**Hand-over: bench robot for a teaching and lab catalogue**

I visited a maker who sells automation equipment from a catalogue to technical schools, labs and small workshops. They want a six-axis collaborative robot arm with its controller in the base, because their buyers have no room for a cabinet. They expect to sell 500 a year.

**What it must do**
- Carry 5 kg, gripper included, with the load's centre up to 50 mm out from the tool face.
- Reach at least 800 mm from the shoulder axis to the last wrist axis.
- Turn every axis at 130°/s or faster. Base and wrist axes need ±300°, and the elbow 150° either way from straight.
- Return to a taught point within ±0.1 mm.
- Give the gripper 24 V and at least 0.5 A, also during a stop, so that it doesn't drop its part.

**What it must fit**
- Tool face to ISO 9409-1-50-4-M6.
- M8 bolts into a bench, on a patch of 230 x 230 mm, not counting plugged-in cables.
- A 48 V DC supply of 1,000 W, which the buyer provides.
- No more than 30 kg, so that two people can lift it into place.

**Where it works**
- Indoors, 5 to 40 °C, in workshop dust, beside students. No cable may hang outside, and no grease may drip on the work.
- It has to pass ISO 10218-1 and ISO/TS 15066. It must hold its pose when power fails, and a trapped person must be freed without power.
- A teacher should be able to take out the controller while the arm stays bolted down.

**Money and making**
- Works cost: €8,000 at most.
- They're a machining and assembly firm. No single tool may cost more than €15,000, and four fitters build everything by hand.

---

**What the load asks of each axis**

1. *Worst pose.* The axis distances are 408 mm for the upper arm, 376 mm for the forearm and 102.5 mm for the wrist, so the reach is 886.5 mm. The tool face stands 94 mm off the last wrist centre. A load 50 mm beyond it is √(102.5² + 144²) = 177 mm from the first wrist axis and 961 mm from the shoulder.

2. *Shoulder torque.* I estimate 3.4 kg for the last two wrists and the tool end, 3.2 kg for the forearm (taken at its far end) and 8.6 kg for the upper arm with two joints. That gives 9.81 × (5 × 0.961 + 3.4 × 0.90 + 3.2 × 0.784 + 8.6 × 0.204) = 119 N m.

3. *Wrist torque.* Load, last wrist and tool end weigh 7 kg. At 177 mm they need 12.2 N m.

**Six joints from two sizes**

4. *Strain wave gears.* A planetary gear with 3 arcminutes of play would let the tool wander 0.7 mm at 800 mm. Strain wave gears avoid that play, and their hollow shafts pass the cables.

5. *Two sizes, each used three times.* With the large joint everywhere, the wrists gain about 3 kg each. Three of them at 0.8 m add 71 N m, and the shoulder motor can't hold that. Six separate sizes would need six sets of patterns and small batches, which would cost more.

| | Base, shoulder, elbow | Wrists |
|---|---|---|
| Needed, held | 119 N m | 12.2 N m |
| Motor × ratio × 0.75 | 1.4 × 120 → 126 N m | 0.25 × 100 → 19 N m |
| Gear, average limit | 140 N m | 14 N m |
| Joint, rated / peak | 126 / 207 N m | 14 / 34 N m |
| Brake × ratio | 240 N m | 40 N m |
| Speed at 3,000 rpm | 150°/s | 180°/s |

6. *One crossed roller bearing at each output.* It takes tilt and thrust in 13 mm of length (10 mm in the wrists). A tilting moment of 207 N m on the 74.2 mm roller circle makes 2 × 207 / 0.0742 = 5.6 kN, against a rating of 24.3 kN.

7. *Gear cup to output flange.* Eight M6 screws at 12 kN on a 30 mm circle would hold only 216 N m at a friction of 0.15. A diamond-coated shim raises the friction to 0.45, and the joint to 648 N m.

8. *Two encoders per joint.* One reads the motor, and one reads the output through the cable tube. A 19-bit step at 886.5 mm is 0.011 mm. Comparing both with the motor current also detects contact, so no force sensor is bought.

**Joining links that are only 10 mm apart**

9. *V clamps under a rubber band.* Only 10 mm separates one housing's nose from the next link's shoulder, too little to get a driver onto axial screws. A two-part clamp is tightened from the side instead. It closes a large seam with 16 kN, which opens at 16 × 0.092 / 4 = 0.37 kN m. Four 5 mm dowels carry the torque, and their uneven spacing allows one position only.

10. *Collars on the upper arm.* These ends don't turn, so ten M4 screws can enter from the tube side.

11. *Tubes for the links.* The upper tube is 88 x 80 mm in 6061. A 60 mm tube with the same wall would bend 3.4 times as far. In steel, this tube would weigh 2.0 kg instead of 0.7 kg. The forearm, 75 x 69 mm, runs 121.5 mm beside the upper arm and passes the collar at the elbow with 25 mm to spare.

**A controller that slides out**

12. *Drawer.* Boards fitted from below would mean unbolting the arm. Three boards therefore stand on a plate fixed to the connection panel, and the whole unit slides out forwards. Loops in the leads let it come far enough out to unplug them.

13. *Heat without a fan.* A fan would draw in dust. A sloping sill guides the carrier's thermal pad onto the base floor. The braking resistor lies above that pad and takes 54.1² / 3.3 = 887 W in short bursts.

**Cables, stops and holding**

14. *Leads through the joints.* Two power leads and one bus lead run from joint to joint through lined bores of 12.4 and 6.4 mm; the tool board needs only the 0 V lead and the bus lead. They're tied at both ends of each twisting stretch, so no plug takes the twist. With no hard stops, the controller limits travel, and each drive board counts whole turns.

15. *Two stop channels.* Either one cuts the brakes' current at once, so that they close, cuts the gate drivers after 0.15 s and the arm supply after 0.3 s. For the first 0.15 s the drives slow the joints. The tool board hangs on a separate rail that stays live. Each brake has a lever that frees its joint by hand.

16. *A plug in front of each lever.* Under a closed cap, a lever couldn't be reached before three or four screws were out. The cap's side therefore has an opening of 24 x 19 mm (22 x 18 mm in the wrists), with the lever's tip 7 mm behind the skin (5 mm in the wrists). A red rubber plug shuts it, so that no chance touch drops the arm. Someone holds up the link, pulls the plug out by its lip and presses the lever toward the motor.

17. *Slow beside people.* At 150°/s a load 961 mm out moves at 2.5 m/s and carries 5 × 2.5² / 2 = 16 J, more than ISO/TS 15066 allows against the body. The controller therefore holds arm and load under 0.25 m/s, unless a guard switch or scanner on its terminals reports on two contacts that nobody is in reach. Each drive board watches its joint on both encoders, the main board watches the whole arm, and either calls a stop if the limit is passed.

**How 500 a year and the tool limit set the processes**

- *T housings and base:* sand cast in A356, then milled. A die with sliding cores for the T would exceed €15,000. Milling a large housing from solid would start with a block of over 5 kg. The inner rooms are cored, and only seats, faces and holes are machined.
- *Round inner parts:* turned, which suits the maker. Seats that must run true are cut in one chucking where possible.
- *Caps:* 1,500 of each size a year justify two injection moulds in PC-ABS, with 2.5 mm walls and 1.5° of draft. The opening for the plug is milled afterwards, as a slide for it would make the moulds dearer.
- *Bands and plugs:* moulded NBR, stretched on and pressed in.
- *Plates and panel:* laser-cut 5052, with no mould or die.
- *Bought:* motors, gears, bearings, brakes, encoder rings, seals, friction shims, thermal pads, connectors, cable and fasteners.

**Assembly and service**

1. Screw the gear's rigid ring into the housing and press in the grease sleeve.
2. Build the output with flange, cable tube, seal, bearing and gear cup. Slide it in from the front and mesh the teeth in sight.
3. Pack the grease. Bring the rotor in from behind while turning it, then the motor housing and tie screws.
4. Add brake, encoders and boards, and test the joint.
5. Build the controller drawer and slide it into the base.
6. Bond the arm tubes, with pins setting their angles.
7. Join the links from the base up, threading leads at each seam. Close the clamps and roll the bands over them.
8. Tie down leads and fit heat plates, caps and plugs. Set the zeros and run in.

For service, cap and heat plate come off to reach a joint's boards, and a band rolls aside to reach its clamp.

**Check against the brief**

| Target | Verdict |
|---|---|
| 5 kg, 50 mm out | Met for holding in the wrists, 12.2 of 14 N m. Not shown in the shoulder: 119 of 126 N m rests on estimated masses, so the links must be weighed before release, and a stronger motor chosen if they use up the margin. Motor heat in steady work at full stretch is to be tested |
| Reach 800 mm | Met, 886.5 mm |
| 130°/s | Met by rating, 150 and 180°/s, but not with people in reach, where 0.25 m/s leaves 15°/s at full stretch. Whether that will do beside students is still to be asked of the buyer |
| Axis travel | Met: base and wrists ±360°. With the elbow at 150° the wrist centre is still 376 × sin 30° = 188 mm off the upper arm's line; the controller's limit is 175°, but it stops a fold sooner where links would meet |
| ±0.1 mm | To be tested |
| Gripper supply | Met, 24 V at 0.8 A, live in a stop |
| Tool face | Met by size: four M6 on a 50 mm circle, 63 mm spigot, 31.5 mm recess, 6 mm pin hole |
| M8 bolts, 230 x 230 mm | Met, about 177 x 206 mm with the antenna |
| 48 V, 1,000 W | Not met yet: the three large joints at rated torque and speed would draw 3 × 126 × 2.62 / 0.75 = 1,320 W. The controller needs a limit on their joint power, which isn't in the model yet, and is then to be tested with all axes moving |
| 30 kg | Met by estimate, 24 kg |
| 5 to 40 °C, dust, no drips | To be tested |
| No outside cable | Met, the arm's leads all run inside it |
| Safety standards | To be tested, contact forces above all, and not met at full speed, which is kept for when nobody is in reach. Beside people the load carries 5 × 0.25² / 2 = 0.16 J. Before release, contact tests must confirm or change the 0.25 m/s, and the monitoring must be shown to stop the arm despite any single fault; the lower speed lengthens the work cycle |
| Holds pose, freed by hand | Holding met on brake torque, 240 and 40 N m against 119 and 12.2 N m; freeing by hand needs no tool, as the opening leaves a finger 19 - 2 = 17 mm over the lever, and 18 - 2.5 = 15.5 mm in the wrists. Before release, this is to be tested with someone holding up the link, and with thick fingers; if they don't fit, the opening must grow |
| Controller out with arm bolted down | Met, boards 102 mm wide pass an opening of 106 mm |
| €8,000 | Not costed; the parts list must be priced before release |
| €15,000 a tool | Not costed; the cap moulds are the largest, and need quotes before they're ordered |

**Trade-offs and open points**

- The shoulder motor has only 6% in hand at full stretch, which stays open until the masses are known.
- The gears' full life assumes mean torques of 87 and 10 N m. An arm that always works stretched out with 5 kg will wear them sooner. The buyer has yet to name the duty from which their life must be worked out.
- With no hard stops, a joint that isn't found where it was left must be checked by hand before it moves.
- The life of the twisting leads is to be tested.

design.py (build123d, millimetres) builds the pieces and their assembly, and ends with product, the parts list, where each made piece names the folder of its shop programs. Its other words: bodies: what moves as one, the first standing still; joins: how the copies of a body hold; joints: a tree, each at 0 in the pose drawn; couples: gears, screws, belts and cables; cables: drawn only; order: each copy with the way it comes from, and how far; show: about six seconds of the product at work; stands: false if it is held, hung or bolted down; mounted: what a wall, door or bench holds; yearly: how many are made in a year; spec: the ratings, loads, sizes and flows of such a product; drives: what moves each axis; tools: tool points with their payload; unit: two parts of one bought reducer or screw. Part 1 of 4:

FILE: design.py
"""Six-axis collaborative arm, 5 kg payload, with its controller in the base."""
import functools
import math
from collections import namedtuple
from types import SimpleNamespace

from build123d import *


SHOULDER_HEIGHT, UPPER_ARM, FOREARM, FOREARM_OFFSET, TOOL_REACH = 200, 408, 376, 121.5, 94
BASE_TURN, SHOULDER_TURN, ELBOW_TURN, TOOL_TURN = -61, -36.7, 6.2, -11
WRIST_TURN = -SHOULDER_TURN - ELBOW_TURN

# The two joint sizes. A joint's z runs from its output to its cap, and its branch leaves along +x at z = 0.
LARGE = SimpleNamespace(
    name="Large",
    barrel=120, neck=118, nose=-61.5, nose_line=5.5, branch=69, blend=3, arch_top=-27, arch_drop=37, rim=44.2, rim_band=0,
    cap=118, cap_top=80, cap_edge=4, cap_bead=123, bead_high=5, facet_from=46, facet_drop=4, well=10,
    groove_pitch=6, groove_wide=2.5, plaque=(-18, 17, 47), post_circle=94, post_angles=(45, 135, 225, 315), seam=10,
    room=110, branch_room=108, relief=106, relief_from=5, gear_wall=8.5, carrier=(62, 1.5), grease_bore=66,  # cored rooms, and what closes the gear's room
    clamp=114, vee=95, vee_root=88, seam_face=5, seam_screw=(4, 12), lug=(105.6, 4, 7.3), seam_dowel=(5, 10), dowel_circle=78, dowel_angles=(45, 135, 225, 300),
    pilot=68, mouth=64, seat_thick=7, seat_flat=80, seat_slope=7, anchor_x=57,
    bearing=(60, 90, 13), rollers=(74.2, 4.9), bearing_kn=24.3, land=70, land_fillet=2.5, seal=(70, 78, 5), recess=(60, 5),
    disc_bore=43.5, disc_hub=3.5, disc_room=0.5, disc_collar=(75, 9), disc_circle=52, disc_screw=(3, 10), disc_count=12,
    retainer=109, retainer_thick=5.5, retainer_circle=101, retainer_screw=(3, 10), retainer_count=12, cord=1.5, o_groove=(2, 1.2), o_rings=(93, 59),
    gear=25, ring=(85, 10), ring_circle=75, ring_screw=(4, 18), ring_count=16, pitch_circle=63.5, cup_deep=22,
    boss=(40, 5), boss_bore=20, cup_circle=30, cup_screw=(6, 20), cup_count=8, disc_thick=3, washer_thick=3,
    generator_web=7.5, generator_circle=24, generator_screw=(3, 12),
    tube=(15, 13), tube_deep=16, tube_seal=(15, 21, 3), tube_ball=(15, 21, 4), tube_ball_rings=(17, 19),
    ball=(30, 42, 7), ball_rings=(34.2, 37.8), wave=(41.6, 35, 0.5, 2), shaft_bore=18, hub=(28, 26), ring_seat=25,
    stator=(85, 13), winding=5.5, stator_bore=63, stator_rim=2.2, magnet_bore=51, lead=1.6, lead_rows=(-1, 1), lead_angle=180, lead_window=16,
    motor_spigot=90, motor_waist=92, motor_flange=(106, 5), motor_wall=10, tie_circle=97, tie_screw=(4, 45), tie_angles=(30, 90, 150, 210, 270, 330),
    brake=(68, 14), brake_disc=52, brake_circle=62, brake_screw=(3, 20), brake_angle=270, lever=(52, 5, 2), lever_angle=203, lever_way=(24, 19, 54.5),
    encoder=56, encoder_track=48.6, encoder_thick=1, encoder_circle=77, encoder_angle=0, link_circle=70, link_angle=60,
    post=3, posts=(20, 27, 5), board=104, board_hole=18, notch=(42, 28), plate_thick=2, plate_window=(0, 54, 72, 6), plate_slot=52, plate_bay=(16, 43),
    plate_screws=((-18, 43), (-24, -41)), pad=(-37, 14, 56), cap_screw=(3, 8), cap_floor=2.5, motor_socket=41, tube_socket=24, branch_socket=(39, 9),
    wire=2.5, bus=2.5, wire_high=3.7, wire_pitch=3, wire_offset=3, cable_tie=(12.5, 8), drop=(50, 31, 19),
    ratio=120, gear_torque=(140, 217), motor_torque=(1.4, 3.9), brake_torque=2, peak=207, speed=150,  # N m, continuous and peak
)
SMALL = SimpleNamespace(
    name="Small",
    barrel=77.5, neck=76, nose=-44.5, nose_line=0, branch=48.5, blend=3, arch_top=-24.5, arch_drop=17, rim=31.7, rim_band=5,
    cap=77, cap_top=63.5, cap_edge=3, cap_bead=81, bead_high=4.5, facet_from=29, facet_drop=4, well=7,
    groove_pitch=5, groove_wide=2, plaque=(-12, 12, 30), post_circle=57, post_angles=(60, 180, 300), seam=9.5,
    room=69, branch_room=67, relief=66, relief_from=4, gear_wall=6.5, carrier=(36, 1.5), grease_bore=38,  # cored rooms, and what closes the gear's room
    clamp=72, vee=57, vee_root=51, seam_face=4.5, seam_screw=(3, 10), lug=(65, 3.5, 6), seam_dowel=(3, 8), dowel_circle=44.5, dowel_angles=(30, 150, 255),
    pilot=38, mouth=34, seat_thick=5, seat_flat=42, seat_slope=3, anchor_x=35.5,
    bearing=(30, 55, 10), rollers=(42.1, 3.8), bearing_kn=8.36, land=38, seal=(38, 48, 4), recess=(28, 3),
    disc_bore=26, disc_hub=1.5, disc_room=1.5, disc_collar=(45, 7), disc_pin=(2.5, 4.8),
    retainer=70, retainer_thick=4.5, retainer_circle=63.5, retainer_screw=(2.5, 8), retainer_count=8, cord=1, o_groove=(1.5, 0.8), o_rings=(57, 34),
    gear=14, ring=(50, 6), ring_circle=44, ring_screw=(3, 12), ring_count=8, pitch_circle=35.56, cup_deep=17.5,
    boss=(23, 3), boss_bore=11, cup_circle=17, cup_screw=(4, 12), cup_count=6, disc_thick=2.5, washer_thick=2,
    generator_web=4, generator_circle=13, generator_screw=(2, 8),
    tube=(8, 7), tube_deep=12, tube_seal=(8, 12, 3), tube_ball=(8, 12, 3.5), tube_ball_rings=(9.2, 10.2),
    ball=(17, 26, 5), ball_rings=(19.9, 23.1), wave=(25.6, 21.4, 0.3, 1.4), shaft_bore=9, hub=(16.5, 14.5), ring_seat=14,
    stator=(50, 8), winding=4, stator_bore=35, stator_rim=1.6, magnet_bore=26, lead=1.4, lead_rows=(0,), lead_angle=120, lead_window=12,
    motor_spigot=55, motor_waist=56, motor_flange=(67, 3.5), motor_wall=7.5, tie_circle=61, tie_screw=(3, 35), tie_angles=(30, 150, 210, 330),
    brake=(38, 10.5), brake_disc=28, brake_circle=33, brake_screw=(2, 16), brake_angle=240, lever=(33, 4, 1.5), lever_angle=210, lever_way=(22, 18, 42.5),
    encoder=29, encoder_track=22.5, encoder_thick=1, encoder_circle=46, encoder_angle=30, link_circle=40, link_angle=0,
    post=2.5, posts=(16, 23, 4), board=67, board_hole=11, notch=(26, 20), plate_thick=1.5, plate_window=(8, 40, 40, 16), plate_slot=34, plate_bay=None,
    plate_screws=((3, 28), (-3, -28)), pad=(-19, 10, 34), cap_screw=(2.5, 6), cap_floor=2, motor_socket=25, tube_socket=14, branch_socket=(24, 6.5),
    wire=1.6, bus=2, wire_high=1.6, wire_pitch=2, wire_offset=1.2, cable_tie=(9.3, 5.5), drop=(31, 26, 18),
    ratio=100, gear_torque=(14, 36), motor_torque=(0.25, 0.7), brake_torque=0.4, peak=34, speed=180,  # N m, continuous and peak
)
GEAR_EFFICIENCY = 0.75
RIM_SLOPE, RIM_FLARE = 16, 1
CAP_WALL, CAP_DRAFT, GROOVE_DEEP = 2.5, 1.5, 0.8
GASKET, GASKET_SQUEEZE, PAD_SQUEEZE, BAND_GRIP, SLIP_RING, RUN_GAP = 2, 0.6, 0.5, 0.6, 1, 0.5
SEAL_LIP, SEAL_GRIP, WAVE_SQUEEZE = 0.5, 0.2, 0.4
PLUG_LIP = (2.5, 1.5)  # reach and thickness of the lip by which a lever plug is pulled out
NIP = 0.15  # the output bearing stands proud of its seat, so that the retainer presses it before it lands
VEE_FLANK, VEE_EDGE, JAW_Z, PILOT_LONG, DOWEL_PROUD = 15, 1.1, 2.5, 4, 3.5  # of a seam: the sloping flank, the rim it starts from, and the underside of the socket's rim
CLAMP_LIFT, CLAMP_SPLIT, CLAMP_DRAW = 0.15, 1.5, 0.6  # a seam clamp's room over the shoulder, between its halves, and left to draw in
DISC_PITCH, DISC_RELIEF, CUP_GAP = 0.75, 1.3, 1  # the small clamp disc's thread, the width of its relief, and the room under the cup
CUP_SHIM = 0.2  # the diamond-coated friction shim between cup and output flange
BOARD, CHIP_GAP, FET_HIGH, AIR_GAP, SPIGOT = 1.6, 1.3, 1, 0.6, 2
ENCODER_RING = SimpleNamespace(high=3.8, disc=1.2, wall=3, lip=0.5, screw=2, screw_z=2.4, screw_angles=(135, 225))
LINK = SimpleNamespace(pitch=1.27, ways=4, base=1.5, pin=0.4, pin_long=3, socket=4.4)  # between encoder board and drive board
SPACER = SimpleNamespace(thread=2.5, outer=5.1, spigot=(3.5, 1.4), hole=3.7)  # soldered into a board
TIE = SimpleNamespace(wide=1.8, thick=0.8, hole=2.2, head=(3, 3, 2.4))
ANCHOR = SimpleNamespace(wide=14, thick=1.5, ends=(-9, 15), screws=(-5, 3.5), tie_z=11, tie=(8.5, 4.2), pad=(28, 20))  # holds the leads in a branch
LEAD_NOTCH = 20  # in the motor housing's rear flange
POWER_ANGLE, BUS_ANGLE, WRIST_ANGLE = 90, 270, 330  # the ways in which the leads leave a cable tube
STUD, BOARD_STUD, INNER_SCREW = 4, 5, (2.5, 6)  # of a standoff that stands on metal and of one that passes a board, and the screw of encoder board and heat plate
PLAY, SEAM_PLAY, GLUE, TIGHT, BREAK = 0.03, 0.06, 0.06, 0.012, 0.5  # clearance of a pilot, a seam and a bonded seat, an m5 journal's interference, and a lead-in chamfer
SNUG, TUBE_PRESS, PLASTIC_PRESS = 0.01, 0.03, 0.1  # clearance of the pilots that centre gear and encoders, and the interference of cable tube and plastic rings
DOWEL, SLEEVE_WALL, FLARE = (3, 8), 0.3, 3

for size in (LARGE, SMALL):  # the stack along the axis, from the output to the cap
    size.seat = size.nose - size.seam
    size.clamp_top = size.seam - SLIP_RING - 0.2
    size.bearing_z = size.nose + size.retainer_thick
    size.recess_z = size.bearing_z + NIP
    size.disc_z = size.bearing_z + size.bearing[2]
    size.journal_end = size.disc_z - size.disc_hub - size.disc_room
    size.cup_z = size.disc_z + size.disc_thick + CUP_GAP
    size.shim_z = size.cup_z - CUP_SHIM
    size.ring_z = size.cup_z + size.cup_deep
    size.wall_z = size.ring_z + size.ring[1]
    size.wall_top = size.wall_z + size.gear_wall
    size.carrier_z = size.wall_top - size.carrier[1]
    size.ledge = size.wall_top + SPIGOT
    size.stator_z = size.wall_top + 1 + size.winding
    size.motor_end = size.stator_z + size.stator[1] + size.winding + 1
    size.brake_z = size.motor_end + size.motor_wall
    size.encoder_z = size.brake_z + size.posts[0]
    size.drive_z = size.brake_z + size.posts[1]
    size.plate_z = size.drive_z + BOARD + size.posts[2]
    size.shaft_end = size.encoder_z - CHIP_GAP
    size.tube_ball_z = size.shaft_end - size.tube_seal[2] - RUN_GAP - size.tube_ball[2]
    size.output_ring_z = size.encoder_z + size.encoder_thick + CHIP_GAP
    size.tube_start, size.tube_end = size.disc_z - size.tube_deep, size.output_ring_z + ENCODER_RING.high - ENCODER_RING.lip
    size.journal, size.ball_seat = size.ball[0] + TIGHT, size.ball[1] + PLAY
    size.rated = min(round(size.motor_torque[0] * size.ratio * GEAR_EFFICIENCY), size.gear_torque[0])
    size.brake_socket = size.brake[0] / 2 + 7

# Upper arm and forearm
UPPER_TUBE, FORE_TUBE = (88, 80), (75, 69)
COLLAR_LONG, COLLAR_NECK, COLLAR_STRAIGHT, COLLAR_DOME = 30, 92, 7, (95, 26)
COLLAR_CIRCLE, COLLAR_PAIRS, COLLAR_SPREAD, COLLAR_SCREW, COLLAR_DIMPLE_Z = 103, 5, 13.5, (4, 20), 4
COLLAR_FLOOR, COLLAR_RECESS, COLLAR_BORE, COLLAR_HEADS, COLLAR_DOWEL_ANGLE, COLLAR_PLAY = 13, 9.5, 76, 13, 11, 0.15
TUBE_NOTCH, CROSS_PIN_Z = 5, 12  # the notches that clock the upper tube, and the pins that clock the fore tube, from its ends
ELBOW_END, ELBOW_NECK, TRIM_RING = 68, 76, (76.5, 2.5)
ELBOW_SEAT = FOREARM_OFFSET + LARGE.seat
ELBOW_WALL, TUBE_LAP, FORE_SEAT, SPIGOT_BORE, ADAPTER_LONG = 4.5, 30, 70, 60, 24
ELBOW_SCREW, ELBOW_SCREW_X = (3, 5), 45

# Tool end: ISO 9409-1-50-4-M6
TOOL_SEAM, TOOL_SHOULDER, TOOL_SOCKET_Z = -63.5, -86, -73
ISO_PILOT, ISO_RECESS, ISO_CIRCLE, ISO_THREAD, ISO_PIN = 63, (31.5, 6), 50, 6, 6
TOOL_ROOM, TOOL_FLOOR, TOOL_SPIGOT, TOOL_CIRCLE, TOOL_SCREW, TOOL_HEADS = 52, -80, 56, 64, (3, 12), -57.5
TOOL_COUNTERBORE = 6.5  # DIN 974-1 for M3
TOOL_BOARD, TOOL_POST_CIRCLE, TOOL_POST, TOOL_ANGLES = 48, 38, (2.5, 5), (60, 300)  # the angles are those of power and bus leads
TOOL_BOARD_Z = TOOL_FLOOR + TOOL_POST[1]
TOOL_SOCKET = SimpleNamespace(thread=8, pitch=0.5, long=10, flange=11, nose=9, out=8, flat=37.2)

# Base
FRONT, FOOT_HALF, FOOT_THICK, FOOT_BACK, FOOT_CENTRE, FOOT_CORNER = -88, 88, 18, 77, 22, 6
COLUMN_FOOT, COLUMN_TOP, BASE_TOP = 127, 121, SHOULDER_HEIGHT + LARGE.seat
TUNNEL = ((68.5, 0), (66, 81), (35, 104))  # half outline at the front: foot, eaves, roof
TUNNEL_TAPER, TUNNEL_CORNER, SHOULDER_BLEND, FOOT_BLEND = 4.5, 12, 20, 8
RAMP_FROM, RAMP = -38, ((17, 76, 22), (23, 68, 10), (30, 64, 3), (42, 60, -1))  # height, radius and centre of the round back
BOLTS, BOLT_HOLE, BOLT_SEAT = ((75, -48), (40, 76)), 9, 16
BASE_PINS = ((78, -70), (-78, -70))
BASE_WALL, BASE_FLOOR, FRAME_DEEP, UNDERSIDE = 5.5, 8, 11, 3
BASE_BREAK = 0.4  # on the open edges of foot, front and shoulder, and on the foot's holes
OPENING, SILL = ((53, BASE_FLOOR), (53, 74), (30, 92)), (5, 0.7)  # the sill slopes, so that the floor pad rides up it
PANEL, PANEL_CORNER, PANEL_PLAY, SHEET = ((62, 7), (61.5, 79), (33, 100)), 5, 0.4, 2
PANEL_SCREWS, CARRIER_SCREWS, PANEL_SCREW = ((57.5, 11.5), (58, 41), (56.5, 77), (27, 96)), ((21, 11.5),), (2.5, 8)  # into the shell, and into the carrier
BUTTON_AT, ANTENNA_AT, INLET_AT = (-30, 78), (-4, 80), (24, 79)
BUTTON_BARREL, ANTENNA_BARREL, INLET_BARREL, INLET_KEY = 12, 6.35, 16, (7, 13, 9)
PORTS = {"Handle socket": (-33.5, 13.5, 13.5, 18), "USB socket": (-16, 15, 17.5, 17), "Ethernet socket": (5, 16.5, 13.5, 21), "Video socket": (24.5, 15.5, 6.5, 11)}  # x, width, height, depth
PORT_PEGS = (("Handle socket", 5.08, 7.9, 3.25), ("Ethernet socket", 5.72, 10.95, 3.25), ("USB socket", 6.57, 10.25, 2.3), ("USB socket", 6.57, 15.95, 2.3),
             ("Ethernet socket", 7.75, 14, 1.6))  # half pitch, depth, hole
VIDEO_BEVEL, PORT_LAMP, PORT_LAMP_AT = 2.5, (3, 1, 1.8), (6, 12.3)
VIDEO_LEGS = (7.25, 10.6, 2.7, 0.9)  # half pitch, depth, length and width of the slots
LAMP_X, LAMP_Z, LAMP = 37, (56, 61), 3
TERMINAL, TERMINAL_Z, TERMINAL_WAYS, TERMINAL_PITCH = (43.8, 22, 18), 19.2, 12, 3.5
DEBUG_AT, DEBUG_FACE, DEBUG_PLATE, DEBUG_WINDOW, DEBUG_SPAN, DEBUG_FLANGE, DEBUG_BODY = (-45, 64), 60.5, (36, 18), (16, 11), 27, 1.5, 5.5

# Controller: a drawer that comes out with the panel
CARRIER, CARRIER_THICK = ((50.5, FRONT + SHEET), (50.5, 15), (42, 36), (25, 50)), 5
LUG_X, LUG_Y, LUG_THICK, LUG_LEAD = (33, 47), (25, 33), 6, 2.5  # two cast lugs hold the carrier's tail down on its pad
CARRIER_Z = CARRIER_SCREWS[0][1] - CARRIER_THICK / 2
FLOOR_PAD, FLOOR_PAD_Y = (70, 60, CARRIER_Z - BASE_FLOOR + PAD_SQUEEZE), -10
RESISTOR, RESISTOR_EARS, RESISTOR_LEADS = (70, 40, 7), (12, 56, 2), 3
RESISTOR_PLUG, RESISTOR_CLIPS = 4.4, (6.65, 4.6, 2.4)  # a Micro-Fit socket of one row, which no other plug fits: its height, and the half pitch, depth and hole of its clips
STACK_BOARD, MAIN_FRONT, STACK_POSTS, STACK_HIGH = (102, -83, 18), -85.5, ((46, -60), (46, 12)), (10, 25)
POWER_Z = CARRIER_Z + CARRIER_THICK + STACK_HIGH[0]
MAIN_Z = POWER_Z + BOARD + STACK_HIGH[1]
STACK_NOTCH = (-45, -19, 6.5)  # its floor and ends, in the left edge of both boards; the braking leads climb in it
PROCESSOR, PROCESSOR_Y = (19, 2), -26
SINK_WIDE, SINK_Y, SINK_BASE, SINK_HIGH, SINK_FINS, SINK_FIN, SINK_PITCH = 40, (-44, 2), 4, 11, (0, 1, 2, 4, 5), 1.8, 6
SINK_POSTS, SINK_SPACER = ((15, PROCESSOR_Y),), SMALL.posts[2]
SINK_Z = MAIN_Z + BOARD + SINK_SPACER
CONDUCTOR_WIDE, CONDUCTOR_Y, CONDUCTOR_SPAN = 30, (-9, 19.5, 34.5), 18
BRACKET_WIDE, BRACKET_Y, BRACKET_TOP, BRACKET_SPAN, BRACKET_THICK = 50, (-36, 35, 50), 72, 36, 3
BRAKING_BOARD, BRAKING_POSTS, BRAKING_HIGH, BRAKING_MOUTH, BASE_TIE = (50, -36, 42), ((20, -30), (20, 24)), 5, -22, (-10, 34)
BRAKING_Z = BRACKET_TOP + BRAKING_HIGH
SOCKETS = SimpleNamespace(  # where the leads plug into the controller's boards
    inlet=(33, 17), arm=(-33, 17), bus=(-17, 8), link=(2, 6), braking=(-32, -14), button=(-30, -56), antenna=(-4, -51), debug=(32, -50))
POWER_PLUG, POWER_MATED, BRAKE_PLUG, SIGNAL_PLUG, RADIO_HIGH, SIGNAL_AXIS, LOOP_Y, TOOL_PLUG = 9.9, 17.6, 6.6, 4.2, 3.2, 2.1, 30, -21  # heights of upright sockets, and places of bends

PITCH = {2: 0.4, 2.5: 0.45, 3: 0.5, 4: 0.7, 6: 1}
CLEAR = {2: 2.4, 2.5: 2.9, 3: 3.4, 4: 4.5, 6: 6.6}
HEAD = {2: 3.8, 2.5: 4.5, 3: 5.5, 4: 7, 6: 10}
KEY = {2: 1.5, 2.5: 2, 3: 2.5, 4: 3, 6: 5}
STANDING = (Align.CENTER, Align.CENTER, Align.MIN)
UP, DOWN = (0, 0, 1), (0, 0, -1)

# A drilled hole: its mouth, its way in, and what follows the drill
Drilled = namedtuple("Drilled", "at along d depth tap tap_depth pitch sink counter ream", defaults=(0, 0, 0, 0, None, 0))


def tapped(at, along, d, deep, pitch=None):
    pitch = pitch or PITCH[d]
    return Drilled(Vector(at), Vector(along), round(d - pitch, 2), round(deep + 2 * pitch + 0.5, 1), d, deep, pitch)


def plain(at, along, d, deep, **more):
    return Drilled(Vector(at), Vector(along), d, deep, **more)


def reamed(at, along, d, deep):
    return Drilled(Vector(at), Vector(along), round(d - 0.2, 1), deep + 0.5, tap_depth=deep, ream=d)


def moved(place, holes):
    return [h._replace(at=(place * Pos(h.at)).position, along=(Rot(*place.orientation) * Pos(h.along)).position) for h in holes]


def polar(d, angle, z=0):
    return Vector(d / 2 * math.cos(math.radians(angle)), d / 2 * math.sin(math.radians(angle)), z)


def spaced(count, first=0):
    return [first + 360 * k / count for k in range(count)]


def both_sides(points):
    return [(side * x, y) for x, y in points for side in (1, -1)]


def chamfered(profile):
    """Diameter and z of each corner of a turned profile; a third number breaks that corner."""
    points = []
    for before, (d, z, *cut), after in zip(profile[-1:] + profile[:-1], profile, profile[1:] + profile[:1]):
        for other in (before, after) if cut else ():
            way = Vector((other[0] - d) / 2, other[1] - z).normalized() * cut[0]
            points.append((round(d + 2 * way.X, 4), round(z + way.Y, 4)))
        points += [] if cut else [(d, z)]
    return points


def half_section(profile):
    with BuildSketch(Plane.XZ) as section:
        with BuildLine():
            Polyline([(d / 2, z) for d, z in chamfered(profile)], close=True)
        make_face()
    return section.sketch


def ring_section(bore, outer, start, end, cut=0):
    corners = [(outer, start), (outer, end), (bore, end), (bore, start)]
    return half_section([(*corner, cut) if cut and corner[0] else corner for corner in corners])


def drill(holes):
    """Cuts the holes in the piece being built; threads stand at their major diameter."""
    tools = []
    for h in holes:
        wide = h.tap or h.ream
        profile = [(0, h.depth + 0.3 * h.d), (h.d, h.depth)] + ([(h.d, h.tap_depth), (wide, h.tap_depth)] if wide else [])
        mouth = wide or h.d
        if h.counter:
            profile += [(mouth, h.counter[1]), (h.counter[0], h.counter[1])]
        if h.sink:
            profile += [(mouth, (h.sink - mouth) / 2), (h.sink + 2, -1)]
        lead = min(profile[-1][1], 0) - 0.05
        profile += [(profile[-1][0], lead), (0, lead)]
        tools.append(Plane(h.at, z_dir=h.along) * Solid.revolve(half_section(profile).face(), 360, Axis.Z))
    add(tools, mode=Mode.SUBTRACT)


def turned(profile, holes=()):
    with BuildPart() as piece:
        revolve(half_section(profile), Axis.Z)
        if holes:
            drill(holes)
    return piece.part


def ring(bore, outer, start, end, cut=0):
    with BuildPart() as piece:
        revolve(ring_section(bore, outer, start, end, cut), Axis.Z)
    return piece.part


def rounded_outline(half, corner, plane=Plane.XY):
    """A face that is symmetric about x = 0, from the corners of its right half."""
    with BuildSketch(plane) as outline:
        Polygon(*half, *[(-x, y) for x, y in half[::-1]], align=None)
        fillet(outline.vertices(), corner)
    return outline.sketch


# ---------------------------------------------------------------- the seam between two modules

def branch_place(j):
    return Pos(j.branch, 0, 0) * Rot(0, 90, 0)


def socket_profile(j):
    """The rim that an output flange is clamped to, standing on its shoulder at z = 0."""
    return [(j.vee_root, 0), (j.vee_root, JAW_Z), (j.vee, JAW_Z), (j.vee, j.seam_face, 0.3), (j.pilot, j.seam_face, BREAK), (j.pilot, 0)]


def pilot_bore(j):
    return ring(0, j.pilot, -j.seat_thick - 1, 0)


def flank_z(j, d):
    return round(j.seam_face + VEE_EDGE + (j.vee - d) / 2 * math.tan(math.radians(VEE_FLANK)), 3)


def plug_profile(j, z=0):
    """Spigot, face and sloping rim of whatever sits on a socket whose shoulder is at z."""
    spigot, face = j.pilot - SEAM_PLAY, z + j.seam_face
    return [(spigot, face - PILOT_LONG, BREAK), (spigot, face), (j.vee, face), (j.vee, face + VEE_EDGE), (j.vee_root, z + flank_z(j, j.vee_root))]


def dowel_spots(j, z):
    """They lie unevenly, so that a seam goes together one way only."""
    return [polar(j.dowel_circle, a, z) for a in j.dowel_angles]


def socket_holes(j):
    d, long = j.seam_dowel
    return [reamed(spot, DOWN, d, long - DOWEL_PROUD + 0.5) for spot in dowel_spots(j, j.seam_face)]


def plug_holes(j, z, deep):
    return [reamed(spot, UP, j.seam_dowel[0] + PLAY, deep) for spot in dowel_spots(j, z + j.seam_face)]


def seam_clamp_profile(j):
    """One jaw lies under the socket's rim, and the other on the flank; bore and groove stay clear, so that all of the screws' pull goes into the wedge."""
    bore, floor = j.vee_root + 1, j.vee + 2 * CLAMP_DRAW
    return [(j.clamp, CLAMP_LIFT, 0.3), (j.clamp, j.clamp_top, 0.3), (bore, j.clamp_top), (bore, flank_z(j, bore)), (floor, flank_z(j, floor)), (floor, JAW_Z), (bore, JAW_Z), (bore, CLAMP_LIFT)]


def lug_spot(j, side, y):
    return Vector(side * j.lug[0] / 2, y, (CLAMP_LIFT + j.clamp_top) / 2)


def seam_clamp_holes(j):
    """The screw's hole at one end, and at the other the thread for the twin's screw."""
    (d, long), thick, split = j.seam_screw, j.lug[1], CLAMP_SPLIT / 2
    return [plain(lug_spot(j, 1, split), (0, 1, 0), CLEAR[d], thick + 0.3), tapped(lug_spot(j, -1, split), (0, 1, 0), d, long - thick - CLAMP_SPLIT + 2 * PITCH[d])]


def lug_seats(j):
    """The counterbore for the screw's head, and a second plunge that opens it to the outside, so that no feather edge is left."""
    return [lug_spot(j, 1, CLAMP_SPLIT / 2 + j.lug[1]) + (out, 0, 0) for out in (0, j.lug[2] / 3)]


def seam_clamp(j):
    """Half of a V clamp. Its screws pull with 1.5 kN (small 0.8), and shut the seam with 16 kN (8.5): it would open at 370 N m (115)."""
    with BuildPart() as half:
        revolve(half_section(seam_clamp_profile(j)), Axis.Z)
        split(bisect_by=Plane((0, CLAMP_SPLIT / 2, 0), z_dir=(0, 1, 0)), keep=Keep.TOP)
        with Locations(*[Plane(seat, z_dir=(0, 1, 0)) for seat in lug_seats(j)]):
            Cylinder(j.lug[2] / 2, j.clamp / 2, align=STANDING, mode=Mode.SUBTRACT)
        drill(seam_clamp_holes(j))
    return half.part


COLLAR_ANGLES = [pair + side * COLLAR_SPREAD for pair in spaced(COLLAR_PAIRS, 180) for side in (-1, 1)]


def collar_threads():
    return [tapped(polar(COLLAR_CIRCLE, a), DOWN, COLLAR_SCREW[0], COLLAR_SCREW[1] - COLLAR_HEADS + 1.5) for a in COLLAR_ANGLES] + [
        reamed(polar(COLLAR_CIRCLE, COLLAR_DOWEL_ANGLE), DOWN, DOWEL[0], DOWEL[1] / 2 + 0.5)]


def band_profile(j):
    """It covers the clamp; its lip centres the slip ring."""
    ledge, top, lip = j.seam - SLIP_RING - 0.1, j.seam - RUN_GAP, j.neck - 1.8
    return [(j.neck, 0, 0.4), (j.neck, top, 0.2), (lip, top), (lip, ledge), (j.clamp - BAND_GRIP, ledge), (j.clamp - BAND_GRIP, 0)]


def slip_ring_profile(j):
    outer, bore = j.neck - 2, j.clamp - 3
    return [(outer, 0), (outer, SLIP_RING), (bore, SLIP_RING), (bore, 0)]


# ---------------------------------------------------------------- housing and cap

def rim_plane(j, above=0):
    return Plane((0, 0, j.rim + above), x_dir=(math.cos(math.radians(RIM_SLOPE)), 0, math.sin(math.radians(RIM_SLOPE))),
                 z_dir=(-math.sin(math.radians(RIM_SLOPE)), 0, math.cos(math.radians(RIM_SLOPE))))


def housing_skin(j, stock=0):
    """Barrel and branch, blended, with the arched step and the band under the cap; the cap's end is left long."""
    half = j.barrel / 2
    with BuildPart() as skin:
        revolve(ring_section(0, j.barrel, j.nose - 10, j.cap_top), Axis.Z)
        with BuildSketch(Plane.YZ):
            Circle(j.neck / 2, mode=Mode.ADD)
        extrude(amount=j.branch + stock)
        fillet([e for e in skin.edges() if e.geom_type not in (GeomType.CIRCLE, GeomType.LINE)], j.blend)
        if j.rim_band:
            with BuildPart():
                Cylinder(half + RIM_FLARE, j.cap_top, align=STANDING)
                split(bisect_by=rim_plane(j, -j.rim_band), keep=Keep.TOP)
        with BuildPart(mode=Mode.SUBTRACT):
            with BuildSketch(Plane.XZ):
                with BuildLine():
                    low = j.arch_top - 4 * j.arch_drop
                    Bezier((-2 * half, low), (0, 2 * j.arch_top - low), (2 * half, low))
                    Line((2 * half, low), (-2 * half, low))
                make_face()
            extrude(amount=j.barrel, both=True)
            revolve(ring_section(0, j.neck, j.nose - 20, 0), Axis.Z, mode=Mode.SUBTRACT)
        if j.nose_line:
            with BuildPart(mode=Mode.SUBTRACT):
                revolve(ring_section(j.neck - 1, j.barrel + 1, j.nose - 20, j.nose + j.nose_line), Axis.Z)
                with Locations((half, 0, j.nose)):
                    Box(j.barrel / 4, j.barrel / 2, 50, mode=Mode.SUBTRACT)
        split(bisect_by=Plane.XY.offset(j.nose - stock), keep=Keep.TOP)
    return skin.part


def front_bore(j):
    """From the nose: retainer, output bearing, rigid ring."""
    return [(j.retainer + 2 * BREAK, j.nose), (j.retainer, j.nose + BREAK), (j.retainer, j.recess_z), (j.bearing[1], j.recess_z, BREAK),
            (j.bearing[1], j.disc_z), (j.ring[0], j.disc_z), (j.ring[0], j.wall_z), (j.carrier[0], j.wall_z)]


def rear_bore(j):
    """The gear wall's opening, which passes the wave generator, and the face for the bearing carrier."""
    return [(j.carrier[0], j.carrier_z, BREAK), (j.motor_flange[0] + 1, j.carrier_z)]


def relief_profile(j):
    start, end, slope = j.disc_z + j.relief_from, j.ring_z - j.ring_screw[0] - 2, (j.relief - j.ring[0]) / 8
    return [(j.ring[0] - 8, start - 1), (j.relief, start + slope, 2), (j.relief, end - slope, 2), (j.ring[0] - 8, end + 1)]


def branch_room(j, stock=0):
    """The cored room of the branch, which opens into the barrel above the gear wall."""
    inner = -j.seat_thick
    with BuildPart() as room:
        add(branch_place(j) * turned([(0, -j.branch), (j.branch_room, -j.branch), (j.branch_room, inner - j.seat_slope, 3), (j.seat_flat, inner), (j.mouth, inner), (j.mouth, 12), (0, 12)]))
        revolve(half_section([(0, -j.barrel), (j.barrel - 4, -j.barrel), (j.barrel - 4, j.ledge + stock + 2, 2), (0, j.ledge + stock + 2)]), Axis.Z, mode=Mode.SUBTRACT)
        with Locations((0, 0, -j.seat_flat / 2 - 2)):
            Box(2 * j.barrel, j.barrel, j.barrel, align=(Align.CENTER, Align.CENTER, Align.MAX), mode=Mode.SUBTRACT)
    return room.part


def housing_holes(j):
    retainer_grip = j.retainer_screw[1] - j.retainer_thick + j.retainer_screw[0]
    tie_grip = j.tie_screw[1] - (j.brake_z - j.carrier_z)
    return ([tapped(polar(j.retainer_circle, a, j.recess_z), UP, j.retainer_screw[0], retainer_grip + 1) for a in spaced(j.retainer_count, 15)]
            + [tapped(polar(j.ring_circle, a, j.wall_z), UP, j.ring_screw[0], j.carrier_z - j.wall_z + 1.5) for a in spaced(j.ring_count)]
            + [tapped(polar(j.tie_circle, a, j.carrier_z), DOWN, j.tie_screw[0], tie_grip + 1.2) for a in j.tie_angles])


def anchor_plane(j):
    """The milled pad behind the branch's mouth; its x runs toward the cap."""
    return Plane((j.anchor_x, 0, 0), x_dir=UP, z_dir=(1, 0, 0))


ANCHOR_HOLES = [(ANCHOR.screws[0], side * ANCHOR.screws[1], CLEAR[INNER_SCREW[0]]) for side in (1, -1)]


def branch_holes(j):
    anchor = [tapped((x, y, 0), DOWN, INNER_SCREW[0], INNER_SCREW[1] - ANCHOR.thick + 1) for x, y, _ in ANCHOR_HOLES]
    return moved(branch_place(j), socket_holes(j) + (collar_threads() if j is LARGE else [])) + moved(anchor_plane(j).location, anchor)


def housing(j):
    with BuildPart() as shell:
        add(housing_skin(j))
        split(bisect_by=rim_plane(j), keep=Keep.BOTTOM)
        add(branch_place(j) * turned(socket_profile(j)))
        add([branch_room(j), branch_place(j) * pilot_bore(j)], mode=Mode.SUBTRACT)
        with BuildSketch(anchor_plane(j)):
            SlotOverall(*ANCHOR.pad)
        extrude(amount=3, mode=Mode.SUBTRACT)
        bore = front_bore(j) + rear_bore(j) + [(j.motor_flange[0] + 1, j.ledge + 4), (j.room, j.ledge + 4), (j.room, j.cap_top)]
        revolve(half_section([(0, j.nose)] + bore + [(0, j.cap_top)]), Axis.Z, mode=Mode.SUBTRACT)
        revolve(half_section(relief_profile(j)), Axis.Z, mode=Mode.SUBTRACT)
        drill(housing_holes(j) + branch_holes(j))
    return shell.part


def cap_dome(j, wall=0):
    """The cap's outside, or with a wall its inside, running on below the rim."""
    lean = 2 * math.tan(math.radians(CAP_DRAFT))
    top = j.cap_top - wall
    with BuildPart() as dome:
        revolve(half_section([(0, 0), (j.cap - 2 * wall + lean * j.rim, 0), (j.cap - 2 * wall - lean * (top - j.rim), top), (0, top)]), Axis.Z)
        fillet(dome.edges().filter_by(GeomType.CIRCLE).sort_by(Axis.Z)[-1], max(j.cap_edge - wall, 1))
        for side in (1, -1):
            run = j.cap / 2 - j.facet_from
            split(bisect_by=Plane((0, side * (j.facet_from - wall / 4), top), z_dir=(0, side * j.facet_drop, run)), keep=Keep.BOTTOM)
    return dome.part


def cap_bead(j, wall=0):
    """The bead along the rim, or with a wall the hollow in it."""
    with BuildPart() as bead:
        Cone(j.cap_bead / 2 + 1 - 1.3 * wall, j.cap_bead / 2 - 1 - 1.3 * wall, 2 * j.rim, align=STANDING)
        split(bisect_by=rim_plane(j, GASKET - GASKET_SQUEEZE + j.bead_high - wall), keep=Keep.BOTTOM)
        if not wall:
            fillet(bead.faces().filter_by(GeomType.PLANE).sort_by(Axis.Z)[-1].edges(), 2.5)
    return bead.part


def post_spots(j):
    return [polar(j.post_circle, a) for a in j.post_angles]


def cap_room(j):
    boss = j.well + 3.6
    with BuildPart() as room:
        add(cap_dome(j, CAP_WALL))
        add(cap_bead(j, CAP_WALL))
        with Locations(*[spot + (0, 0, j.plate_z + j.plate_thick) for spot in post_spots(j)]):
            Cone(boss / 2, boss / 2 + 0.3, 8, align=STANDING, mode=Mode.SUBTRACT)
    return room.part


def cap_grooves(j):
    """They run out over both facets, and stop short of an arched plaque."""
    (back, ahead, radius), floor, half = j.plaque, j.cap_top - GROOVE_DEEP, j.cap / 2
    with BuildPart() as grooves:
        with BuildSketch(Plane.XY.offset(floor - j.facet_drop)):
            with GridLocations(j.groove_pitch, 0, 2 * int(half / j.groove_pitch - 0.4), 1):
                Rectangle(j.groove_wide, j.cap)
            with BuildSketch(mode=Mode.SUBTRACT):
                with Locations((back + radius, 0)):
                    Circle(radius)
                split(bisect_by=Plane.YZ.offset(ahead), keep=Keep.BOTTOM)
        extrude(amount=j.facet_drop + 2)
        with BuildSketch(Plane.YZ):
            Polygon((half, floor - j.facet_drop), (j.facet_from, floor), (-j.facet_from, floor), (-half, floor - j.facet_drop), align=None)
        extrude(amount=half, both=True, mode=Mode.SUBTRACT)
    return grooves.part


def cap_slice(j, grow, outer, inner):
    """What the opening in front of the brake's lever takes out of the cap's side, between two depths under its skin."""
    wide, high, z = j.lever_way
    with BuildPart() as piece:
        add(cap_dome(j, outer))
        add(cap_dome(j, inner), mode=Mode.SUBTRACT)
        with BuildSketch(Plane((0, 0, z), x_dir=polar(2, j.lever_angle + 90), z_dir=polar(2, j.lever_angle))):
            SlotOverall(wide + 2 * grow, high + 2 * grow)
        extrude(amount=j.cap, mode=Mode.INTERSECT)
    return piece.part


def lever_plug(j):
    """Pulled out by its lip, it lets a finger in to the brake's lever. The lip stands less proud than the cap's bead."""
    reach, thick = PLUG_LIP
    with BuildPart() as plug:
        add(cap_slice(j, reach, -thick, 0))
        add(cap_slice(j, SEAL_GRIP / 2, -thick / 2, CAP_WALL))
    return plug.part


def cap(j):
    seat = GASKET - GASKET_SQUEEZE
    floor = j.plate_z + j.plate_thick
    with BuildPart() as shell:
        add(cap_dome(j))
        add(cap_bead(j))
        split(bisect_by=rim_plane(j, seat), keep=Keep.TOP)
        add([cap_room(j), cap_grooves(j), cap_slice(j, 0, -1, CAP_WALL + 1)], mode=Mode.SUBTRACT)
        with Locations(*[spot + (0, 0, floor + j.cap_floor) for spot in post_spots(j)]):
            Cone(j.well / 2, j.well / 2 + 0.25, 8, align=STANDING, mode=Mode.SUBTRACT)
            Cylinder(CLEAR[j.post] / 2, 2 * j.cap_floor + 1, mode=Mode.SUBTRACT)
    return shell.part


def gasket_sizes(j):
    """Half axes of the gasket's outer and inner edge."""
    return [(d / 2 / math.cos(math.radians(RIM_SLOPE)), d / 2) for d in (j.barrel, j.room + 1)]


def gasket(j):
    outer, inner = gasket_sizes(j)
    with BuildPart() as piece:
        with BuildSketch():
            Ellipse(*outer)
            Ellipse(*inner, mode=Mode.SUBTRACT)
        extrude(amount=GASKET)
    return piece.part


# ---------------------------------------------------------------- turned parts of a joint

def disc_relief(j):
    return j.disc_bore - 1.6 * DISC_PITCH


def output_flange_profile(j, relief=True):
    """Bearing journal, the cup's face and spigot and the tube's seat are turned in one chucking. The journal ends inside the bearing, so that the clamp disc lands on the ring."""
    wide, deep = j.recess
    bore, floor, journal, spigot, top = j.tube[1], j.seat + deep, j.bearing[0] + TIGHT, j.boss_bore - SNUG, j.cup_z + j.boss[1] - 1
    plug, neck, relief_end = plug_profile(j, j.seat), j.disc_bore - (RUN_GAP if j is LARGE else 0), j.journal_end + DISC_RELIEF
    runout = [(disc_relief(j), j.journal_end), (disc_relief(j), relief_end), (neck, relief_end)] if relief and j is SMALL else [(neck, j.journal_end)]
    return [*plug, (j.vee_root, j.nose - RUN_GAP, 0.3), (j.land, j.nose - RUN_GAP), (j.land, j.bearing_z, 0.3),
            (journal, j.bearing_z), (journal, j.journal_end, BREAK), *runout, (neck, j.cup_z - CUP_GAP, 0.4), (j.boss[0], j.cup_z - CUP_GAP), (j.boss[0], j.shim_z),
            (spigot, j.shim_z), (spigot, top, 0.3), (j.tube[0] + 0.2, top, 0.3), (j.tube[0] + 0.2, j.cup_z), (j.tube[0], j.cup_z - BREAK), (j.tube[0], j.tube_start),
            (bore, j.tube_start), (bore, floor, FLARE), (wide, floor), (wide, plug[0][1], BREAK)]


DISC_HEADS = LARGE.disc_z + LARGE.disc_thick - LARGE.disc_screw[0] - 0.2
DISC_ANGLES = spaced(LARGE.disc_count, 15)


def output_flange_holes(j):
    grip = j.cup_screw[1] - j.washer_thick - j.boss[1] - CUP_SHIM
    disc = [tapped(polar(j.disc_circle, a, j.journal_end), DOWN, j.disc_screw[0], j.disc_screw[1] - DISC_HEADS + j.journal_end + 1) for a in DISC_ANGLES] if j is LARGE else []
    return [tapped(polar(j.cup_circle, a, j.shim_z), DOWN, j.cup_screw[0], grip + 1.5) for a in spaced(j.cup_count)] + disc + plug_holes(j, j.seat, j.seam - j.seam_face)


def retainer_profile(j):
    return [(j.retainer - 0.1, j.nose, 0.3), (j.retainer - 0.1, j.bearing_z, BREAK), (j.seal[1], j.bearing_z, 0.3),
            (j.seal[1], j.nose + SEAL_LIP), (j.seal[1] - 3, j.nose + SEAL_LIP), (j.seal[1] - 3, j.nose)]


def retainer_holes(j):
    d = j.retainer_screw[0]
    return [plain(polar(j.retainer_circle, a, j.nose), UP, CLEAR[d], j.retainer_thick + 1, counter=(HEAD[d] + 0.5, d)) for a in spaced(j.retainer_count, 15)]


def retainer_groove(j):
    """Middle diameter and floor of the groove whose O-ring seals on the housing, between the bearing and the screws; it is squeezed by a fifth."""
    return j.o_rings[0] + j.cord - 0.2, j.recess_z - j.o_groove[1]


def retainer(j):
    (middle, floor), wide = retainer_groove(j), j.o_groove[0]
    with BuildPart() as piece:
        revolve(half_section(retainer_profile(j)), Axis.Z)
        revolve(ring_section(middle - wide, middle + wide, floor, j.recess_z), Axis.Z, mode=Mode.SUBTRACT)
        drill(retainer_holes(j))
    return piece.part


def clamp_disc_profile(j, bore=None):
    """It clamps the bearing's inner ring against its shoulder. Its hub enters the ring, and a collar round the cup keeps it from dishing.
    Twelve screws draw the large one down with 18 kN; the small one is a nut, set to 6 kN with high-strength thread locker."""
    (outer, high), hub, bore = j.disc_collar, j.bearing[0] - PLAY, bore or j.disc_bore
    foot, clear, floor, top = j.disc_z - j.disc_hub, j.disc_z + RUN_GAP, j.disc_z + j.disc_thick, j.disc_z + high
    return [(hub, foot, 0.3), (hub, j.disc_z), (j.land, j.disc_z), (j.land, clear), (outer, clear), (outer, top, BREAK), (j.grease_bore, top, 0.3), (j.grease_bore, floor), (bore, floor), (bore, foot)]


def clamp_disc_holes(j):
    """For its sunk screws, or for a hook spanner."""
    if j is SMALL:
        return [plain(polar(j.disc_collar[0], a, j.disc_z + j.disc_pin[1]), -polar(2, a), j.disc_pin[0], (j.disc_collar[0] - j.grease_bore) / 2 + 0.3) for a in spaced(4)]
    d, floor = j.disc_screw[0], j.disc_z + j.disc_thick
    return [plain(polar(j.disc_circle, a, floor), DOWN, CLEAR[d], j.disc_thick + j.disc_hub + 0.5, counter=(HEAD[d] + 0.5, floor - DISC_HEADS)) for a in DISC_ANGLES]


def grease_sleeve_profile(j):
    """It shuts off the cored relief, and keeps the grease close round the cup."""
    outer, start, end = j.ring[0] + PLASTIC_PRESS, j.disc_z + RUN_GAP, j.ring_z - j.ring_screw[0] - RUN_GAP
    room, step = j.disc_collar[0] + 2 * RUN_GAP, j.disc_z + j.disc_collar[1] + CUP_GAP
    return [(outer, start, 0.3), (outer, end, BREAK), (j.grease_bore, end), (j.grease_bore, step, BREAK), (room, step), (room, start)]


def carrier_groove(j):
    """Floor diameter and both ends of the groove in the carrier's pilot; its O-ring is squeezed by a fifth."""
    (wide, deep), middle = j.o_groove, (j.wall_z + j.carrier_z) / 2
    return j.carrier[0] - 2 * deep, middle - wide / 2, middle + wide / 2


def bearing_carrier_profile(j, groove=True):
    """It brings the front rotor bearing in with the rotor, and is clamped between housing and motor housing."""
    pilot, outer, floor, lip = j.carrier[0] - 2 * SNUG, j.motor_flange[0], j.wall_top - j.ball[2], j.ball_rings[1] + 0.6
    root, start, end = carrier_groove(j)
    return [(pilot, j.wall_z, BREAK), *[(pilot, start), (root, start), (root, end), (pilot, end)] * groove, (pilot, j.carrier_z), (outer, j.carrier_z, 0.3), (outer, j.ledge, 0.3),
            (j.motor_spigot, j.ledge, BREAK), (j.motor_spigot, j.wall_top), (j.ball_seat, j.wall_top, BREAK), (j.ball_seat, floor), (lip, floor), (lip, j.wall_z)]


def bearing_carrier_holes(j):
    """For the tie screws, and for the tips of the spline screws, whose threads the locker seals."""
    return ([plain(polar(j.tie_circle, a, j.ledge), DOWN, CLEAR[j.tie_screw[0]], j.ledge - j.carrier_z + 1) for a in j.tie_angles]
            + [plain(polar(j.ring_circle, a, j.wall_top), DOWN, CLEAR[j.ring_screw[0]], j.carrier[1] + 1) for a in spaced(j.ring_count)])


def cup_holes(j, z, thick):
    return [plain(polar(j.cup_circle, a, z), UP, j.cup_screw[0] + 0.3, thick + 1) for a in spaced(j.cup_count)]


def cup_washer_profile(j):
    z = j.cup_z + j.boss[1]
    return [(j.boss[0] + 1.5, z, 0.3), (j.boss[0] + 1.5, z + j.washer_thick), (j.tube[0] + 1, z + j.washer_thick), (j.tube[0] + 1, z)]


def cable_tube_profile(j):
    """Pressed into the output flange; its far end slides into a ball bearing in the rotor, just under the encoders."""
    seat, journal = j.tube[0] + TUBE_PRESS, j.tube[0] - SNUG
    return [(seat, j.tube_start, 0.15), (seat, j.cup_z), (journal, j.cup_z), (journal, j.tube_end, 0.15), (j.tube[1], j.tube_end, 0.15), (j.tube[1], j.tube_start, 0.15)]


def cable_sleeve(j):
    """Lines the output flange and the cable tube, so that the wires never rub on metal."""
    bore, outer, floor = j.tube[1] - 2 * SLEEVE_WALL, j.tube[1] - GLUE, j.seat + j.recess[1]
    end = j.tube_end + ENCODER_RING.lip
    return turned([(outer, end), (bore, end), (bore, floor + FLARE - SLEEVE_WALL / 2), (bore + 2 * FLARE, floor - SLEEVE_WALL / 2),
                   (outer + 2 * FLARE, floor - SLEEVE_WALL / 2), (outer + 2 * FLARE, floor), (outer, floor + FLARE)])


def rotor_shaft_profile(j):
    start, magnet = j.ring_z + j.generator_web, j.stator_z - 2
    journal, shoulder, drum = j.journal, j.ball_rings[0] - 0.4, j.magnet_bore - GLUE
    hub_z, ring_z, seat, relief = j.motor_end + j.ball[2] + 1, j.shaft_end - ENCODER_RING.high, j.tube_ball[1] - TIGHT, j.tube_ball_rings[1] + 0.2
    return [(journal, start, BREAK), (journal, j.wall_top), (shoulder, j.wall_top), (shoulder, magnet - 1.5), (j.magnet_bore + 3, magnet - 1.5), (j.magnet_bore + 3, magnet),
            (drum, magnet), (drum, magnet + j.stator[1] + 4, BREAK), (shoulder, magnet + j.stator[1] + 4), (shoulder, j.motor_end), (journal, j.motor_end),
            (journal, hub_z), (j.hub[0], hub_z + (journal - j.hub[0]) / 2), (j.hub[0], ring_z), (j.ring_seat - SNUG, ring_z), (j.ring_seat - SNUG, j.shaft_end, 0.2),
            (seat, j.shaft_end, 0.2), (seat, j.tube_ball_z), (relief, j.tube_ball_z), (relief, j.tube_ball_z - RUN_GAP), (j.shaft_bore, j.tube_ball_z - RUN_GAP), (j.shaft_bore, start, 0.3)]


def rotor_shaft_holes(j):
    d, long = j.generator_screw
    return [tapped(polar(j.generator_circle, a, j.ring_z + j.generator_web), UP, d, long - j.generator_web + 1) for a in spaced(4, 45)]


def rotor_shaft(j):
    with BuildPart() as shaft:
        revolve(half_section(rotor_shaft_profile(j)), Axis.Z)
        with Locations(*[(0, side * (j.hub[1] / 2 + 2), j.brake_z) for side in (1, -1)]):  # two flats drive the brake disc
            Box(j.hub[0], 4, j.shaft_end - j.brake_z, align=STANDING, mode=Mode.SUBTRACT)
        drill(rotor_shaft_holes(j))
    return shaft.part


def motor_housing_profile(j):
    flange, thick = j.motor_flange
    start, shoulder, room = j.wall_top + 0.3, j.stator_z + j.stator[1], j.stator[0] - 2 * j.stator_rim + 2
    floor = j.motor_end + j.ball[2] + j.wave[3]
    return [(j.motor_spigot - PLAY, start, 0.3), (j.motor_spigot - PLAY, j.ledge), (flange, j.ledge, 0.3), (flange, j.ledge + thick), (j.motor_waist, j.ledge + thick),
            (j.motor_waist, j.motor_end), (flange, j.motor_end), (flange, j.brake_z, BREAK), (j.wave[1], j.brake_z), (j.wave[1], floor), (j.ball_seat, floor),
            (j.ball_seat, j.motor_end, BREAK), (room, j.motor_end), (room, shoulder), (j.stator[0] + GLUE, shoulder), (j.stator[0] + GLUE, start, BREAK)]


def lead_spots(j, z=0, radius=None, pitch=2.4):
    """One lead for each contact of the motor's plug, phase by phase; where they leave the winding, if no radius is given."""
    radius = radius or (j.stator[0] / 2 - j.stator_rim + j.stator_bore / 2 + 1.3) / 2
    return [polar(2 * radius + row * pitch, j.lead_angle, z) + polar(6 * phase, j.lead_angle + 90) for phase in (-1, 0, 1) for row in j.lead_rows]


def encoder_spots(j):
    return [polar(j.encoder_circle, a) for a in spaced(3, j.encoder_angle)]


def brake_angles(j):
    return spaced(3, j.lead_angle + 60)


def motor_housing_holes(j):
    return ([plain(polar(j.tie_circle, a, j.brake_z), DOWN, CLEAR[j.tie_screw[0]], j.brake_z - j.ledge + 0.2) for a in j.tie_angles]
            + [tapped(polar(j.brake_circle, a, j.brake_z), DOWN, j.brake_screw[0], j.motor_wall + 1.2) for a in brake_angles(j)]
            + [tapped(spot + (0, 0, j.brake_z), DOWN, j.post, STUD + 0.8) for spot in post_spots(j)]
            + [tapped(spot + (0, 0, j.brake_z), DOWN, INNER_SCREW[0], STUD + 0.8) for spot in encoder_spots(j)]
            + [plain(polar(2 * j.motor_socket, j.lead_angle, j.brake_z), DOWN, j.lead_window, j.motor_wall + 0.2)])  # the motor's plug backs into this window


def lead_notch_x(j):
    return j.motor_waist / 2 + RUN_GAP + LEAD_NOTCH / 2

def motor_housing(j):
    with BuildPart() as piece:
        revolve(half_section(motor_housing_profile(j)), Axis.Z)
        with Locations((lead_notch_x(j), 0, j.motor_end)):  # the harness drops through here, well clear of the casting
            Cylinder(LEAD_NOTCH / 2, j.motor_wall, align=STANDING, mode=Mode.SUBTRACT)
        drill(motor_housing_holes(j))
    return piece.part


# ---------------------------------------------------------------- boards and plates of a joint

def post_holes(j):
    return [(spot.X, spot.Y, j.post + 0.2) for spot in post_spots(j)]


def encoder_holes(j):
    return [(spot.X, spot.Y, INNER_SCREW[0] + 0.2) for spot in encoder_spots(j)]


def plate_holes(j, d):
    """They lie unevenly, so that the heat plate goes on one way only."""
    return [(x, y, d) for x, y in j.plate_screws]


def tie_spots(j, angles):
    radius, span = j.cable_tie
    return [polar(2 * radius, a) + polar(side * span, a + 90) for a in angles for side in (1, -1)]


def drive_board_face(j):
    with BuildSketch() as face:
        Circle(j.board / 2)
        with Locations((j.notch[0] + 10, 0)):  # the harness drops through this notch into the branch
            RectangleRounded(20, j.notch[1], 3, mode=Mode.SUBTRACT)
        Circle(j.board_hole / 2, mode=Mode.SUBTRACT)
        with Locations(*tie_spots(j, (POWER_ANGLE, BUS_ANGLE, WRIST_ANGLE) if j is LARGE else (POWER_ANGLE, BUS_ANGLE))):
            Circle(TIE.hole / 2, mode=Mode.SUBTRACT)
    return face.sketch


def encoder_board_face(j):
    radius, tongue = j.brake[0] / 2 - 1, j.link_circle / 2 + 5.5
    with BuildSketch() as face:
        Circle(radius)
        for angle in spaced(3, j.encoder_angle):
            with Locations(polar(j.encoder_circle / 2, angle)):
                SlotCenterToCenter(j.encoder_circle / 2, 7, rotation=angle)
        with Locations(polar(tongue, j.link_angle)):
            RectangleRounded(tongue, 8, 1, rotation=j.link_angle)
        fillet([v for v in face.vertices() if abs(Vector(v).length - radius) < 0.01 and abs(v.Y) > 0.01], 0.6)
        Circle(j.tube[0] / 2 + 1.25, mode=Mode.SUBTRACT)
    return face.sketch


def heat_plate_face(j):
    centre, *window = j.plate_window
    with BuildSketch() as face:
        Circle(j.board / 2)
        Rectangle(2 * j.board, 2 * (j.facet_from + CAP_WALL), mode=Mode.INTERSECT)  # clear of the cap's facets
        with Locations((centre, 0)):
            RectangleRounded(*window, mode=Mode.SUBTRACT)
            Rectangle(j.board, j.plate_slot, align=(Align.MIN, Align.CENTER), mode=Mode.SUBTRACT)
        fillet([v for v in face.vertices() if abs(abs(v.Y) - j.plate_slot / 2) < 0.01], 1.5)
        if j.plate_bay:  # round the bare pins behind the power socket
            wide, reach = j.plate_bay
            with Locations(polar(reach, POWER_ANGLE)):
                RectangleRounded(reach, wide, 2, rotation=POWER_ANGLE, mode=Mode.SUBTRACT)
    return face.sketch


def heat_plate_holes(j):
    return post_holes(j) + plate_holes(j, CLEAR[SPACER.thread])


def flat(face, thick, holes=()):
    with BuildPart() as piece:
        extrude(face, amount=thick)
        for x, y, d in holes:
            with Locations((x, y, thick)):
                Hole(d / 2)
    return piece.part


def lead_anchor_face():
    """A tongue that stands up from the gear wall; the tie lies in its two notches."""
    (start, end), (span, _) = ANCHOR.ends, ANCHOR.tie
    with BuildSketch() as face:
        with Locations(((start + end) / 2, 0)):
            RectangleRounded(end - start, ANCHOR.wide, 2)
        with Locations(*[(ANCHOR.tie_z, side * ANCHOR.wide / 2) for side in (1, -1)]):
            RectangleRounded(TIE.wide + 1.2, ANCHOR.wide - span + TIE.thick, 0.5, mode=Mode.SUBTRACT)
    return face.sketch


def make_lead_anchor():
    return flat(lead_anchor_face(), ANCHOR.thick, ANCHOR_HOLES)


def gap_pad(j):
    with BuildPart() as pad:
        with Locations((j.pad[0], 0, j.drive_z + BOARD + FET_HIGH - PAD_SQUEEZE)):
            Box(j.pad[1], j.pad[2], j.posts[2] - FET_HIGH + PAD_SQUEEZE, align=STANDING)
    return pad.part


# ---------------------------------------------------------------- bought parts of a joint

def crossed_roller_outer(j):
    (_, outer, wide), (circle, roller) = j.bearing, j.rollers
    gap, half, mid = circle + 0.5, roller * 0.707, wide / 2
    return turned([(gap, 0), (outer, 0, wide / 20), (outer, wide, wide / 20), (gap, wide), (gap, mid + half), (gap + 2 * half, mid), (gap, mid - half)])


def crossed_roller_inner(j):  # the rollers are drawn as one ridge on this ring
    (bore, _, wide), (circle, roller) = j.bearing, j.rollers
    gap, half, mid = circle - 0.5, roller * 0.707, wide / 2
    return turned([(bore, 0, wide / 20), (gap, 0), (gap, mid - half), (circle, mid - half), (circle + 2 * half, mid), (circle, mid + half),
                   (gap, mid + half), (gap, wide), (bore, wide, wide / 20)])


def ball_outer(ball, rings):
    (_, outer, wide), lip = ball, rings[1]
    return turned([(lip, 0), (outer, 0, 0.3), (outer, wide, 0.3), (lip, wide), (lip, 3 * wide / 4), (lip + 1.2, 3 * wide / 4, 0.5), (lip + 1.2, wide / 4, 0.5), (lip, wide / 4)])


def ball_inner(ball, rings):  # the balls are drawn as one ridge on this ring
    (bore, _, wide), (land, lip) = ball, rings
    return turned([(bore, 0, 0.3), (land, 0), (land, wide / 4), (lip + 1.18, wide / 4, 0.5), (lip + 1.18, 3 * wide / 4, 0.5), (land, 3 * wide / 4), (land, wide), (bore, wide, 0.3)])


def wave_washer(j):
    outer, bore, thick, high = j.wave
    rise = (high + WAVE_SQUEEZE - thick) / 2
    edges = [Edge.make_spline([polar(d, a, rise + rise * math.cos(math.radians(3 * a))) for a in spaced(36)], periodic=True) for d in (bore, outer)]
    with BuildPart() as washer:
        extrude(Face.make_surface_from_curves(*edges), amount=thick, dir=UP)
    return washer.part


def lip_seal(bore, outer, wide):
    """As sold: a little over its bore, with the lip a little under its shaft."""
    wall, bore, outer = (outer - bore) / 4, bore - SEAL_GRIP, outer + SEAL_GRIP
    return turned([(outer, 0, 0.2), (outer, wide, 0.2), (outer - wall, wide), (outer - wall, wide / 3), (bore + 1.6 * wall, wide / 3),
                   (bore + 1.2 * wall, wide * 0.9), (bore, wide * 0.8), (bore, wide * 0.6), (bore + wall, 0)])


def circular_spline(j):  # the teeth of ring and cup are left out
    with BuildPart() as spline:
        revolve(ring_section(1.002 * j.pitch_circle, j.ring[0], 0, j.ring[1], 0.4), Axis.Z)
        with PolarLocations(j.ring_circle / 2, j.ring_count):
            Hole(j.ring_screw[0] / 2 + 0.25)
    return spline.part


def flexspline(j):
    outer, wall, low, high = 0.993 * j.pitch_circle, 0.012 * j.pitch_circle, -j.cup_deep, j.ring[1] - RUN_GAP
    boss, thick = j.boss
    with BuildPart() as cup:
        revolve(half_section([(j.boss_bore, low), (boss, low), (boss, low + wall / 2), (outer - wall, low + wall / 2, 3 * wall), (outer - wall, -wall), (outer, 0), (outer, high),
                              (outer - 3 * wall, high), (outer - 3 * wall, low + 1.5 * wall, 2.5 * wall), (boss, low + 1.5 * wall), (boss, low + thick), (j.boss_bore, low + thick)]), Axis.Z)
        with PolarLocations(j.cup_circle / 2, j.cup_count):
            Hole(CLEAR[j.cup_screw[0]] / 2)
    return cup.part


def cup_shim(j):
    """The spigot alone centres the cup, and its screws carry the torque through this shim, with no play. At a friction of 0.45, eight M6 at 12 kN
    hold 650 N m and six M4 at 5 kN hold 115 N m: three times the joints' peaks."""
    with BuildPart() as shim:
        with BuildSketch():
            Circle(j.boss[0] / 2)
            Circle(j.boss_bore / 2 + 0.1, mode=Mode.SUBTRACT)
        extrude(amount=CUP_SHIM)
        with PolarLocations(j.cup_circle / 2, j.cup_count):
            Hole(CLEAR[j.cup_screw[0]] / 2)
    return shim.part


def wave_generator(j):  # oval in truth, and with a thin ball bearing round it
    high, race, ball = j.ring[1] - RUN_GAP, 0.82 * j.pitch_circle, 0.07 * j.pitch_circle
    with BuildPart() as plug:
        revolve(half_section([(j.shaft_bore, 0), (race - ball, 0), (race - ball, high / 3), (race + ball, high / 3), (race + ball, 0), (0.95 * j.pitch_circle, 0, 0.3),
                              (0.95 * j.pitch_circle, high, 0.3), (j.journal + PLAY, high, 0.3), (j.journal + PLAY, j.generator_web), (j.shaft_bore, j.generator_web)]), Axis.Z)
        with PolarLocations(j.generator_circle / 2, 4, 45):
            Hole(CLEAR[j.generator_screw[0]] / 2)
    return plug.part
